Subject: flat suction cup, 60 mm size

Hello,

We mould rubber and have a small turning shop. Gripper builders buy vacuum cups from us to lift sheet metal, glass and plastic panels, often with a film of mineral oil on them. We need a flat round suction cup with a 60 mm sealing circle and its own vacuum port. We expect to sell 20,000 a year from stock. It is a mid-priced wear part: cost matters, but dropped panels lose us customers.

On flat, airtight work it must pull 125 N at 0.6 bar below atmosphere, and carry 6 kg level and at rest with a safety factor of two. Please tell us what remains when the robot accelerates at 5 m/s² or turns the panel on edge, taking friction as 0.5. It should accept work up to 5 degrees out of level and convex work down to 70 mm radius. Each cup gets about 8 l/min of suction through a 6 mm bore hose. Service is at 0 to 60 °C.

The gripper's holder has a male G1/4 thread to ISO 228, up to 10 mm long, with a flat sealing ring under its shoulder. From that shoulder to the work we have 45 mm. The cup may be 70 mm across and weigh 55 g.

Worn rubber must be replaceable with common hand tools, leaving the vacuum connection on the gripper undisturbed.

Our presses open in one straight line, with no side-moving mould parts. One operator loads two presses, so nothing should be possible to load the wrong way round.

Regards,
Product manager, vacuum cups

**Design reasoning**

**1. What the cup has to hold**

Six kilograms with a factor of two needs 6 × 9.81 × 2 = 118 N, so the 125 N rating governs. At 0.6 bar that takes an evacuated circle of 51.5 mm. The full 60 mm circle would give 170 N, which leaves an outer band that can lie on the work and seal.

With friction of 0.5, dry work slips at 62.5 N. The other cases follow from 125 N and the same factor:

- lifted level at 5 m/s²: 62.5 / 14.81 = 4.2 kg
- any attitude, at rest: 62.5 / (9.81 × √5) = 2.8 kg
- any attitude, at 5 m/s²: 1.9 kg

On oily sheet friction can fall to about 0.1. That leaves 62.5 / (9.81 × √101) = 0.6 kg in any attitude at rest, and a 2.8 kg panel would drop. Oily panels therefore get their own, lower payload: 0.6 kg a cup at rest and 62.5 / (14.81 × √101) = 0.4 kg at 5 m/s², so they need more cups each. Slip tests on oiled sheet must confirm both figures before the cup is released.

**2. Split the cup where it wears**

The rubber wears and the port doesn't, so they separate at a screw thread. A steel plate sits inside the rubber, and an aluminium fitting with the port screws into it.

Two simpler layouts lose:

- *G1/4 port cut straight into the plate.* Every change of rubber would break the holder's connection and its sealing ring. The port also needs 11 mm of full thread plus 2 mm of tap taper, and the plate is only 10 mm tall.
- *Fitting and flange in one turned piece, with rubber moulded on.* The port is thrown away with each worn cup. A 32 mm bar 33 mm long holds 26.5 cm³, most of which becomes swarf.

The height adds up to 18 mm of rubber body, 2 mm of washer and 21 mm of hexagon: 41 mm relaxed and 34 mm under vacuum.

**3. A skirt that is seal, guide and spring**

The rubber is black nitrile, 55 Shore A. It resists mineral oil, in which natural rubber swells, and it serves from -10 to +70 °C. Silicone tears more easily and costs more.

The skirt tapers from about 3 mm at its root to 1.7 mm at the lip, so the edge is the softest part and follows the work. The cavity is 7 mm deep, because work of 70 mm radius rises 70 - √(70² - 30²) = 6.8 mm inside the lip circle. In a 5 mm cavity the roof would land first and the lip would hang a millimetre or more short, a gap too wide for 8 l/min to draw shut. The price is 2 mm more stroke on every flat panel. Work tilted 5 degrees rises 50 × tan 5° = 4.4 mm from the lip's low side to the far edge of the roof, which is within that depth. The sealing edge is a flat only 0.25 mm wide. The rim flares to 62.1 mm, and its widest line lies 1.05 mm above the edge. The mould parts there, so flash stays off the seal.

**4. Keep the vacuum spread when the roof lands**

Under vacuum the hub comes down until the cavity's roof rests on the work. That gives a firm stop, but a smooth roof could seal round the 17 mm central opening. Only that circle would then be sure of vacuum, worth 14 N.

Six radial grooves, 2 mm wide and 0.8 mm deep, therefore run from the opening and fade out at 52 mm diameter. That circle gives 127 N. The plate and stud end 1 mm above the roof, so no metal touches flat work.

**5. Anchor the rubber to steel**

The plate is C10C steel: a flange 32 mm across and 2 mm thick, midway on a boss 15 mm across and 10 mm tall. The hub is 37.5 mm across, which leaves 2.75 mm of rubber outside the flange. Six 4 mm holes let the rubber join through it. The net flange face is about 550 mm², so 125 N presses the rubber with about 0.2 MPa.

Both sides of the plate are alike, so the operator can't load it upside down. Turned from 32 mm bar, three quarters of the metal would be cut away. At 20,000 a year it is cold headed.

**6. Clamp metal on metal, and seal in the thread**

The stud is M10 × 1.25 with a 5.5 mm air bore, close to the hose's 6 mm. Its hexagon clamps a steel washer on the boss, so the clamping force doesn't pass through rubber that creeps. At 4 N m the preload is about 4 / (0.2 × 0.010) = 2,000 N. Over the hollow thread root of 32.5 mm² that is 62 MPa of tension; with the torsion it is about 70 MPa, under a third of the alloy's yield. Undoing at an estimated 7 N m is the worst case, at about 140 MPa.

The washer is 20 mm across because the hexagon's 17 mm flats don't cover the rubber ridge, which reaches 19.4 mm. The washer presses this ridge down by 0.7 mm on 4.7 mm of rubber, or 15 percent.

Leaks over and under the washer both end in the stud's thread. A low-strength anaerobic sealant fills it, and it also locks the joint if so short a grip loses preload. It should hold about 4 N m unaided. The work can pass about 62.5 N × 20 mm = 1.3 N m.

**7. Aluminium for the port**

The fitting is about 3.5 cm³: 9.5 g in 6061-T6, but 27 g in steel. Steel would take the whole cup from 46 g to about 64 g, over the limit.

Hexagon bar gives the spanner flats without milling. The end chamfer stops at 16.6 mm, inside the flats, so the holder's ring finds an unbroken face from 14 to 16.6 mm.

**Making**

- Cup: nitrile, compression moulded round the primed plate. The mould closes round both ends of the boss, which keeps thread and washer seat clean. Two fine beads run round the hub.
- Support plate: headed, pierced, drilled and tapped in a jig, then tumbled and phosphated for the bond.
- Fitting: sawn from hexagon bar and turned in two chuckings, port first, then stud; tumbled.
- Bought: ISO 7089 M10 washer and sealant.

There are no cables or sensors. The holder and its hose bring the vacuum.

**Assembly and service**

1. Drop the plate over the mould's pin, lay the rubber blank round it, close and cure.
2. Trim the flash; inspect lip and thread.
3. Lay the washer on the ridge, rolled edges up. They lead the stud in and clear the radius under its shoulder.
4. Wet the stud's thread with sealant, screw the fitting in and tighten to 4 N m.
5. Let the sealant set, then test for leaks and pull on clean glass.

To change a worn cup, hold the hexagon with a 17 mm spanner so that the holder's joint stays still. Turn the hub off with a strap wrench, and fit the new cup with fresh sealant.

**Check against the brief**

| Target | Verdict |
|---|---|
| 125 N at 0.6 bar | 127 N calculated, if the grooves stay open under load; to be tested |
| 6 kg, factor of two | needs 118 N; rests on the same test |
| Payload when accelerated or on edge | 4.2, 2.8 and 1.9 kg calculated at a friction of 0.5; oily panels slip sooner, and are rated at 0.6 kg at rest and 0.4 kg at 5 m/s² for a friction of 0.1, to be tested |
| 5 degrees out of level | 4.4 mm rise at the roof's far edge against a 7 mm cavity; to be tested |
| Convex to 70 mm radius at 8 l/min | 6.8 mm rise against a 7 mm cavity; drawing the lip shut at 8 l/min to be tested |
| 0 to 60 °C, oil | met, the nitrile serves from -10 to +70 °C and resists mineral oil |
| G1/4, male thread up to 10 mm | met, 11 mm of full thread |
| 45 mm height | met, 41 mm plus the holder's sealing ring |
| 70 mm across | met, 62.1 mm at rest and at most about 67 mm flattened |
| 55 g | met, 46 g estimated |
| Common tools, connection undisturbed | spanner and strap wrench; grip on the hub and undoing torque to be tested |
| Straight-pull mould, no wrong loading | met at the press, where the hub's 0.1 mm beads strip out; the washer can still be laid upside down in assembly, and would then ride on the radius under the fitting's shoulder; this stays open until the shoulder gets a recess round the stud, which isn't in the model yet |
| Mid-market cost | not costed; parts, moulding and tooling have to be priced at 20,000 a year, and the product manager must be asked for a target price |

One weak spot is the most curved work. At 70 mm radius the cavity is only 0.2 mm deeper than the work's rise, and on a cylinder the lip must also bend to a saddle. Whether 8 l/min draws it shut there must be tested before the cup is released. If it doesn't, the skirt must be made thinner or the cavity deeper.

The other weak spot is the smooth hub, which is straight over only 2.7 mm between its fillets and gives a strap little to hold. The fillets are 2 mm in radius; at 3 mm they would leave it 1.3 mm. Breaking the sealant takes an estimated 7 N m, or 370 N at the hub's surface, which is too much for a bare hand. Should the strap slip in the test, the hub needs upright ribs, which the straight-pull mould can form.

design.py (build123d, millimetres) builds the pieces and their assembly, and ends with product, the parts list, where each made piece names the folder of its shop programs. Its other words: bodies: what moves as one, the first standing still; joins: how the copies of a body hold; joints: a tree, each at 0 in the pose drawn; order: each copy with the way it comes from, and how far; show: about six seconds of the product at work; stands: false if it is held, hung or bolted down; mounted: what a wall, door or bench holds; flexes: a piece that bends as the hinge; part_of: the larger machine; carries: the load of its use; yearly: how many are made in a year; spec: the ratings, loads, sizes and flows of such a product; turn: leaves its place by turning; tools: tool points with their payload.

FILE: design.py
"""Flat round vacuum suction cup, 60 mm, nitrile, with a G1/4 female fitting."""

from math import radians, tan

from build123d import *


# Cup, NBR 55 Shore A; heights are above the lip
SEAL_D = 60
RIM_D = 62.1
CUP_H = 18
HUB_D = 37.5
HUB_R = 2  # top edge, and blend into the skirt; more would leave a strap wrench too little straight hub
CONE_ANGLE = 42  # keeps the skirt's root about 3 thick
BAND_W = 2.5  # steeper band round the rim, at 45 degrees
BEAD_Z = 14.5
BEADS, BEAD_PITCH, BEAD_R = 2, 0.3, 0.1  # fine twin bead round the hub
STROKE = 7  # depth of the cavity, just over the 6.8 that work of R70 rises inside the lip
ROOF_D = 40.5
LIP_W = 1.2  # inner bevel of the lip, at 45 degrees
LIP_LAND = 0.25  # flat of the sealing edge
GROOVES = 6  # keep roof and skirt open to the bore when they lie on the work
GROOVE_W, GROOVE_DEPTH = 2, 0.8
GROOVE_END_D = 52  # they fade out on the skirt: this circle gives 127 N
SHUT_OFF_D, SHUT_OFF_DEPTH = 17, 2  # rings where the mould closes round the boss, this deep from each of its ends
SHUT_OFF_LEAD = 0.3  # the rings' lead-in, which ends the rubber in a fillet on the boss
RIDGE_W, RIDGE_H, RIDGE_R = 1.2, 0.7, 0.5  # seals under the washer, which squeezes the rubber over the flange 15%
SKIRT_Z = 5  # middle of the zone that flexes
TILT = 5  # degrees that the skirt gives to slanted work
RIM_Z = (RIM_D - SEAL_D) / 2

# Support plate, vulcanised into the hub; it is alike on both sides, so it can't be loaded upside down
PLATE_D, PLATE_T = 32, 2
PLATE_H = 10  # engages one diameter, countersinks included, and ends 1 short of the roof
BOSS_D, BOSS_FILLET = 15, 1  # the washer seats on the boss
PLATE_EDGE_R = 0.5
KEYS, KEY_D, KEY_CIRCLE = 6, 4, 24  # holes that the rubber keys through
PLATE_SINK_D = 11.6  # keeps the first thread clear of the stud's run-out, also under the thinnest washer
PLATE_Z = CUP_H - PLATE_H
FLANGE_Z = (PLATE_H - PLATE_T) / 2

# Washer, ISO 7089 M10; its rolled edges face up, where they lead the stud in and clear the radius under the shoulder
WASHER_D, WASHER_T, WASHER_EDGE_R = 20, 2, 0.5
WASHER_BORE = 10.5

# Fitting
HEX_AF = 17  # ISO 272 spanner size
HEX_CORNER_D = 19.2  # the bar's corners are blunt
HEX_H = 21
HEX_FACE_D = 16.6
HEX_CHAMFER = 30
HEX_TURN = 9  # where the flats stand once it is tight
PORT_D, PORT_PITCH, PORT_DRILL = 13.157, 1.337, 11.8  # ISO 228 G1/4 female
PORT_SINK_D = 14
PORT_THREAD, TAP_LEAD = 11, 2  # full thread, and the tap's taper below it
PORT_DEPTH = 17
DRILL_POINT = 118  # floor of the port
STUD_D, STUD_PITCH, STUD_DRILL = 10, 1.25, 8.8  # ISO 261 M10 x 1.25
SHANK_L = 1.5 * STUD_PITCH  # left plain under the shoulder, it centres the washer with 0.25 a side
RUN_OUT = 0.1 * STUD_PITCH  # of the stud's thread, below the shank
SHANK_R = 0.4  # under the shoulder
STUD_TIP_D = 8.4
AIR_D, AIR_SINK_D = 5.5, 6
STUD_L = WASHER_T + PLATE_H
PORT_TAPPED = PORT_THREAD + TAP_LEAD
STUD_LEAD = (STUD_D - STUD_TIP_D) / 2
FITTING_Z = CUP_H + WASHER_T
HEIGHT = FITTING_Z + HEX_H

# Ratings. The only supply is vacuum through the port: there are no drives, cables or boards.
VACUUM_BAR = 0.6  # below the atmosphere
SUCTION_N = 125  # rated; the whole sealing circle gives 170 N at that vacuum
SHEAR_N = 0.5 * SUCTION_N  # where it slips on dry work
PAYLOAD_KG = 6  # level and at rest, with a safety factor of 2
# The same factor allows 4.2 kg lifted level at 5 m/s2; in any attitude, 2.8 kg at rest and 1.9 kg at 5 m/s2.
# Oily panels, at a friction of 0.1: 0.6 kg in any attitude at rest and 0.4 kg at 5 m/s2, to be confirmed by slip tests.
# Convex work goes down to R70; that 8 l/min draws the lip shut there is still to be tested.


def corners_at(sketch, radius):
    """The corners of a half section that lie at that radius, lowest first."""
    return sketch.vertices().filter_by_position(Axis.X, radius - 0.01, radius + 0.01).sort_by(Axis.Y)


def plate_blank():
    """Flange and boss with the key holes: the room that the plate takes in the rubber."""
    with BuildPart() as blank:
        with BuildSketch(Plane.XZ) as section:
            Rectangle(BOSS_D / 2, PLATE_H, align=Align.MIN)
            with Locations((0, FLANGE_Z)):
                Rectangle(PLATE_D / 2, PLATE_T, align=Align.MIN)
            fillet(corners_at(section, BOSS_D / 2)[1:-1], BOSS_FILLET)
            boss = corners_at(section, BOSS_D / 2)
            fillet([boss[0], boss[-1], *corners_at(section, PLATE_D / 2)], PLATE_EDGE_R)
        revolve(axis=Axis.Z)
        with PolarLocations(KEY_CIRCLE / 2, KEYS):
            Hole(KEY_D / 2)
    return blank.part


def make_support_plate():
    with BuildPart() as plate:
        add(plate_blank())
        with Locations(Plane.XY.offset(PLATE_H), -Plane.XY):
            CounterSinkHole(STUD_D / 2, PLATE_SINK_D / 2, PLATE_H, counter_sink_angle=90)
    return plate.part


def roof_groove():
    """One groove, along Y: level across the roof, then fading out on the inner cone."""
    slope = (STROKE - LIP_W) / (SEAL_D / 2 - LIP_LAND - LIP_W - ROOF_D / 2)
    end_z = STROKE - slope * (GROOVE_END_D - ROOF_D) / 2
    floor_z = STROKE + GROOVE_DEPTH
    with BuildPart() as groove:
        with BuildSketch(Plane.YZ):
            Polygon((BOSS_D / 2, 0), (GROOVE_END_D / 2, 0), (GROOVE_END_D / 2, end_z), (ROOF_D / 2, floor_z),
                    (BOSS_D / 2, floor_z), align=None)
        extrude(amount=GROOVE_W / 2, both=True)
    return groove.part


def cup_form():
    """Hub, skirt and lip as the mould shapes them, before the plate's room is taken out."""
    edge_r, ring_r, boss_r, lead = SEAL_D / 2 - LIP_LAND, SHUT_OFF_D / 2, BOSS_D / 2, SHUT_OFF_LEAD
    band_r, band_z = RIM_D / 2 - BAND_W, RIM_Z + BAND_W
    root_z = band_z + (band_r - HUB_D / 2) * tan(radians(CONE_ANGLE))
    low_z, high_z = PLATE_Z + SHUT_OFF_DEPTH, CUP_H - SHUT_OFF_DEPTH
    with BuildPart() as form:
        with BuildSketch(Plane.XZ) as section:
            Polygon(
                (0, low_z - 2 * lead), (boss_r - lead, low_z - 2 * lead), (boss_r + lead, low_z),  # lower lead-in
                (ring_r, low_z), (ring_r, STROKE),  # lower shut-off
                (ROOF_D / 2, STROKE), (edge_r - LIP_W, LIP_W), (edge_r, 0),  # cavity
                (SEAL_D / 2, 0), (RIM_D / 2, RIM_Z), (band_r, band_z),  # lip and rim band
                (HUB_D / 2, root_z), (HUB_D / 2, CUP_H),  # cone and hub
                (ring_r + RIDGE_W, CUP_H), (ring_r + RIDGE_W, CUP_H + RIDGE_H), (ring_r, CUP_H + RIDGE_H),  # ridge
                (ring_r, high_z),  # upper shut-off, and room for the ridge to bulge
                (boss_r + lead, high_z), (boss_r - lead, high_z + 2 * lead), (0, high_z + 2 * lead),  # upper lead-in
                align=None)
            fillet(corners_at(section, HUB_D / 2), HUB_R)
            fillet(section.vertices().group_by(Axis.Y)[-1], RIDGE_R)
            with Locations((HUB_D / 2, BEAD_Z)), GridLocations(0, BEAD_PITCH, 1, BEADS):
                Circle(BEAD_R)
        revolve(axis=Axis.Z)
        groove = roof_groove()
        with PolarLocations(0, GROOVES):
            add(groove, mode=Mode.SUBTRACT)
    return form.part


def make_cup():
    with BuildPart() as cup:
        add(cup_form())
        with Locations((0, 0, PLATE_Z)):
            add(plate_blank(), mode=Mode.SUBTRACT)
    return cup.part


def make_washer():
    with BuildPart() as washer:
        with BuildSketch():
            Circle(WASHER_D / 2)
            Circle(WASHER_BORE / 2, mode=Mode.SUBTRACT)
        extrude(amount=WASHER_T)
        fillet(washer.edges().group_by(Axis.Z)[-1], WASHER_EDGE_R)
    return washer.part


def make_fitting():
    """The origin is the middle of the shoulder that bears on the washer."""
    drop = (HEX_CORNER_D - HEX_FACE_D) / 2 * tan(radians(HEX_CHAMFER))
    floor_z = HEX_H - PORT_DEPTH
    point = (PORT_DRILL - AIR_D) / 2 / tan(radians(DRILL_POINT / 2))
    with BuildPart() as fitting:
        with BuildSketch(Plane.XY.offset(-STUD_L)):
            RegularPolygon(HEX_AF / 2, 6, major_radius=False)
        extrude(amount=STUD_L + HEX_H)
        with BuildSketch(Plane.XZ) as section:
            Polygon(
                (AIR_D / 2, -STUD_L), (STUD_TIP_D / 2, -STUD_L), (STUD_D / 2, STUD_LEAD - STUD_L), (STUD_D / 2, 0),  # stud
                (HEX_FACE_D / 2, 0), (HEX_CORNER_D / 2, drop), (HEX_CORNER_D / 2, HEX_H - drop), (HEX_FACE_D / 2, HEX_H),  # hexagon
                (PORT_DRILL / 2, HEX_H), (PORT_DRILL / 2, floor_z), (AIR_D / 2, floor_z - point),  # port
                align=None)
            chamfer(corners_at(section, AIR_D / 2)[0], (AIR_SINK_D - AIR_D) / 2)
            fillet(corners_at(section, STUD_D / 2)[-1], SHANK_R)
        revolve(axis=Axis.Z, mode=Mode.INTERSECT)
        with Locations((0, 0, HEX_H)):
            CounterSinkHole(PORT_D / 2, PORT_SINK_D / 2, PORT_TAPPED, counter_sink_angle=90)
    return fitting.part


if __name__ == "__main__":
    assembly = Compound(children=[
        Location((0, 0, 0)) * make_cup(),  # Cup-1
        Location((0, 0, PLATE_Z)) * make_support_plate(),  # Support plate-1
        Location((0, 0, CUP_H)) * make_washer(),  # Washer-1
        Location((0, 0, FITTING_Z), (0, 0, HEX_TURN)) * make_fitting(),  # Fitting-1
    ])

product = {
    "name": "Flat vacuum suction cup 60 mm, NBR, G1/4 female",
    "yearly": 20000,
    "part_of": "vacuum gripper",
    "pieces": {
        "Cup": {"folder": "cup", "material": "rubber NBR", "finish": "black rubber"},
        "Support plate": {
            "folder": "support_plate", "material": "cold-heading steel C10C", "finish": "phosphated steel",
            "threads": [{"male": False, "d": STUD_D, "pitch": STUD_PITCH, "from": [0, 0, PLATE_H], "to": [0, 0, 0]}]},
        "Washer": {"bought": "ISO7089 M10", "finish": "zinc steel"},
        # The port's listed length takes in the tap's taper below its full thread
        "Fitting": {
            "folder": "fitting", "material": "aluminium 6061-T6", "finish": "aluminium",
            "threads": [{"male": True, "d": STUD_D, "pitch": STUD_PITCH, "from": [0, 0, -SHANK_L], "to": [0, 0, -STUD_L]},
                        {"male": False, "d": PORT_D, "pitch": PORT_PITCH, "from": [0, 0, HEX_H], "to": [0, 0, HEX_H - PORT_TAPPED]}]},
    },
    # The cup is one moulding: only its lip stays on the work, and its hub goes with the plate
    "bodies": {"lip": ["Cup-1"], "hub": ["Support plate-1", "Washer-1", "Fitting-1"]},
    # Low-strength anaerobic sealant fills the stud's thread, the only way from the washer's two faces to the vacuum.
    # It holds about 4 N m without preload, where the cup can pass 1.3, and a spanner undoes it to change the cup
    "joins": [["Cup-1", "Support plate-1", "overmould"], ["Fitting-1", "Support plate-1", "glue"]],
    # The skirt is guide and return spring: vacuum draws the hub down until the roof lies on the work.
    "joints": [{"name": "skirt", "type": "turn-slide", "on": "lip", "moves": "hub", "flexes": "Cup-1",
                "at": [0, 0, SKIRT_Z], "axis": [0, 0, -1], "about": [0, 1, 0],
                "range": {"slide": [0, STROKE], "turn": [-TILT, TILT]}}],
    "tools": [{"on": "Cup-1", "at": [0, 0, 0], "payload_kg": PAYLOAD_KG}],
    "order": [
        {"put": ["Support plate-1"]},
        {"put": ["Cup-1"], "from": [0, 0, -1], "travel": CUP_H},  # it isn't pushed on but vulcanised round the plate
        {"put": ["Washer-1"], "from": [0, 0, 1], "travel": 5},  # laid on the ridge
        {"put": ["Fitting-1"], "from": [0, 0, 1], "travel": 15},  # with sealant, screwed in to 4 N m: the washer seats on the boss
    ],
    "show": [
        {"move": {"skirt.turn": TILT}, "seconds": 0.6},  # the lip settles on the work
        {"move": {"skirt.turn": -TILT}, "seconds": 0.9},
        {"move": {"skirt.turn": 0}, "seconds": 0.6},
        {"move": {"skirt.slide": STROKE}, "seconds": 1.4},  # vacuum on
        {"move": {"skirt.slide": STROKE}, "seconds": 1.3},  # it holds
        {"move": {"skirt.slide": 0}, "seconds": 1.2},  # vented, it springs back
    ],
    "stands": False,  # it hangs from the gripper by its port
    "mounted": ["Fitting-1"],
    "carries": [{"on": ["Cup-1"], "newtons": SUCTION_N}],
    "spec": {
        "size": [RIM_D, RIM_D, HEIGHT],
        "grams": 46,
        "mates": [["Fitting-1", "G1/4"]],
        "loads": [{"on": "Cup-1", "newtons": SUCTION_N, "way": [0, 0, -1], "at": [0, 0, STROKE]},
                  {"on": "Cup-1", "newtons": SHEAR_N, "way": [1, 0, 0], "at": [0, 0, STROKE]}],
        "flows": [{"of": "air", "bar": -VACUUM_BAR, "in": [0, 0, PLATE_Z + 1], "out": [0, 0, HEIGHT - 1], "bore": AIR_D}],
    },
}
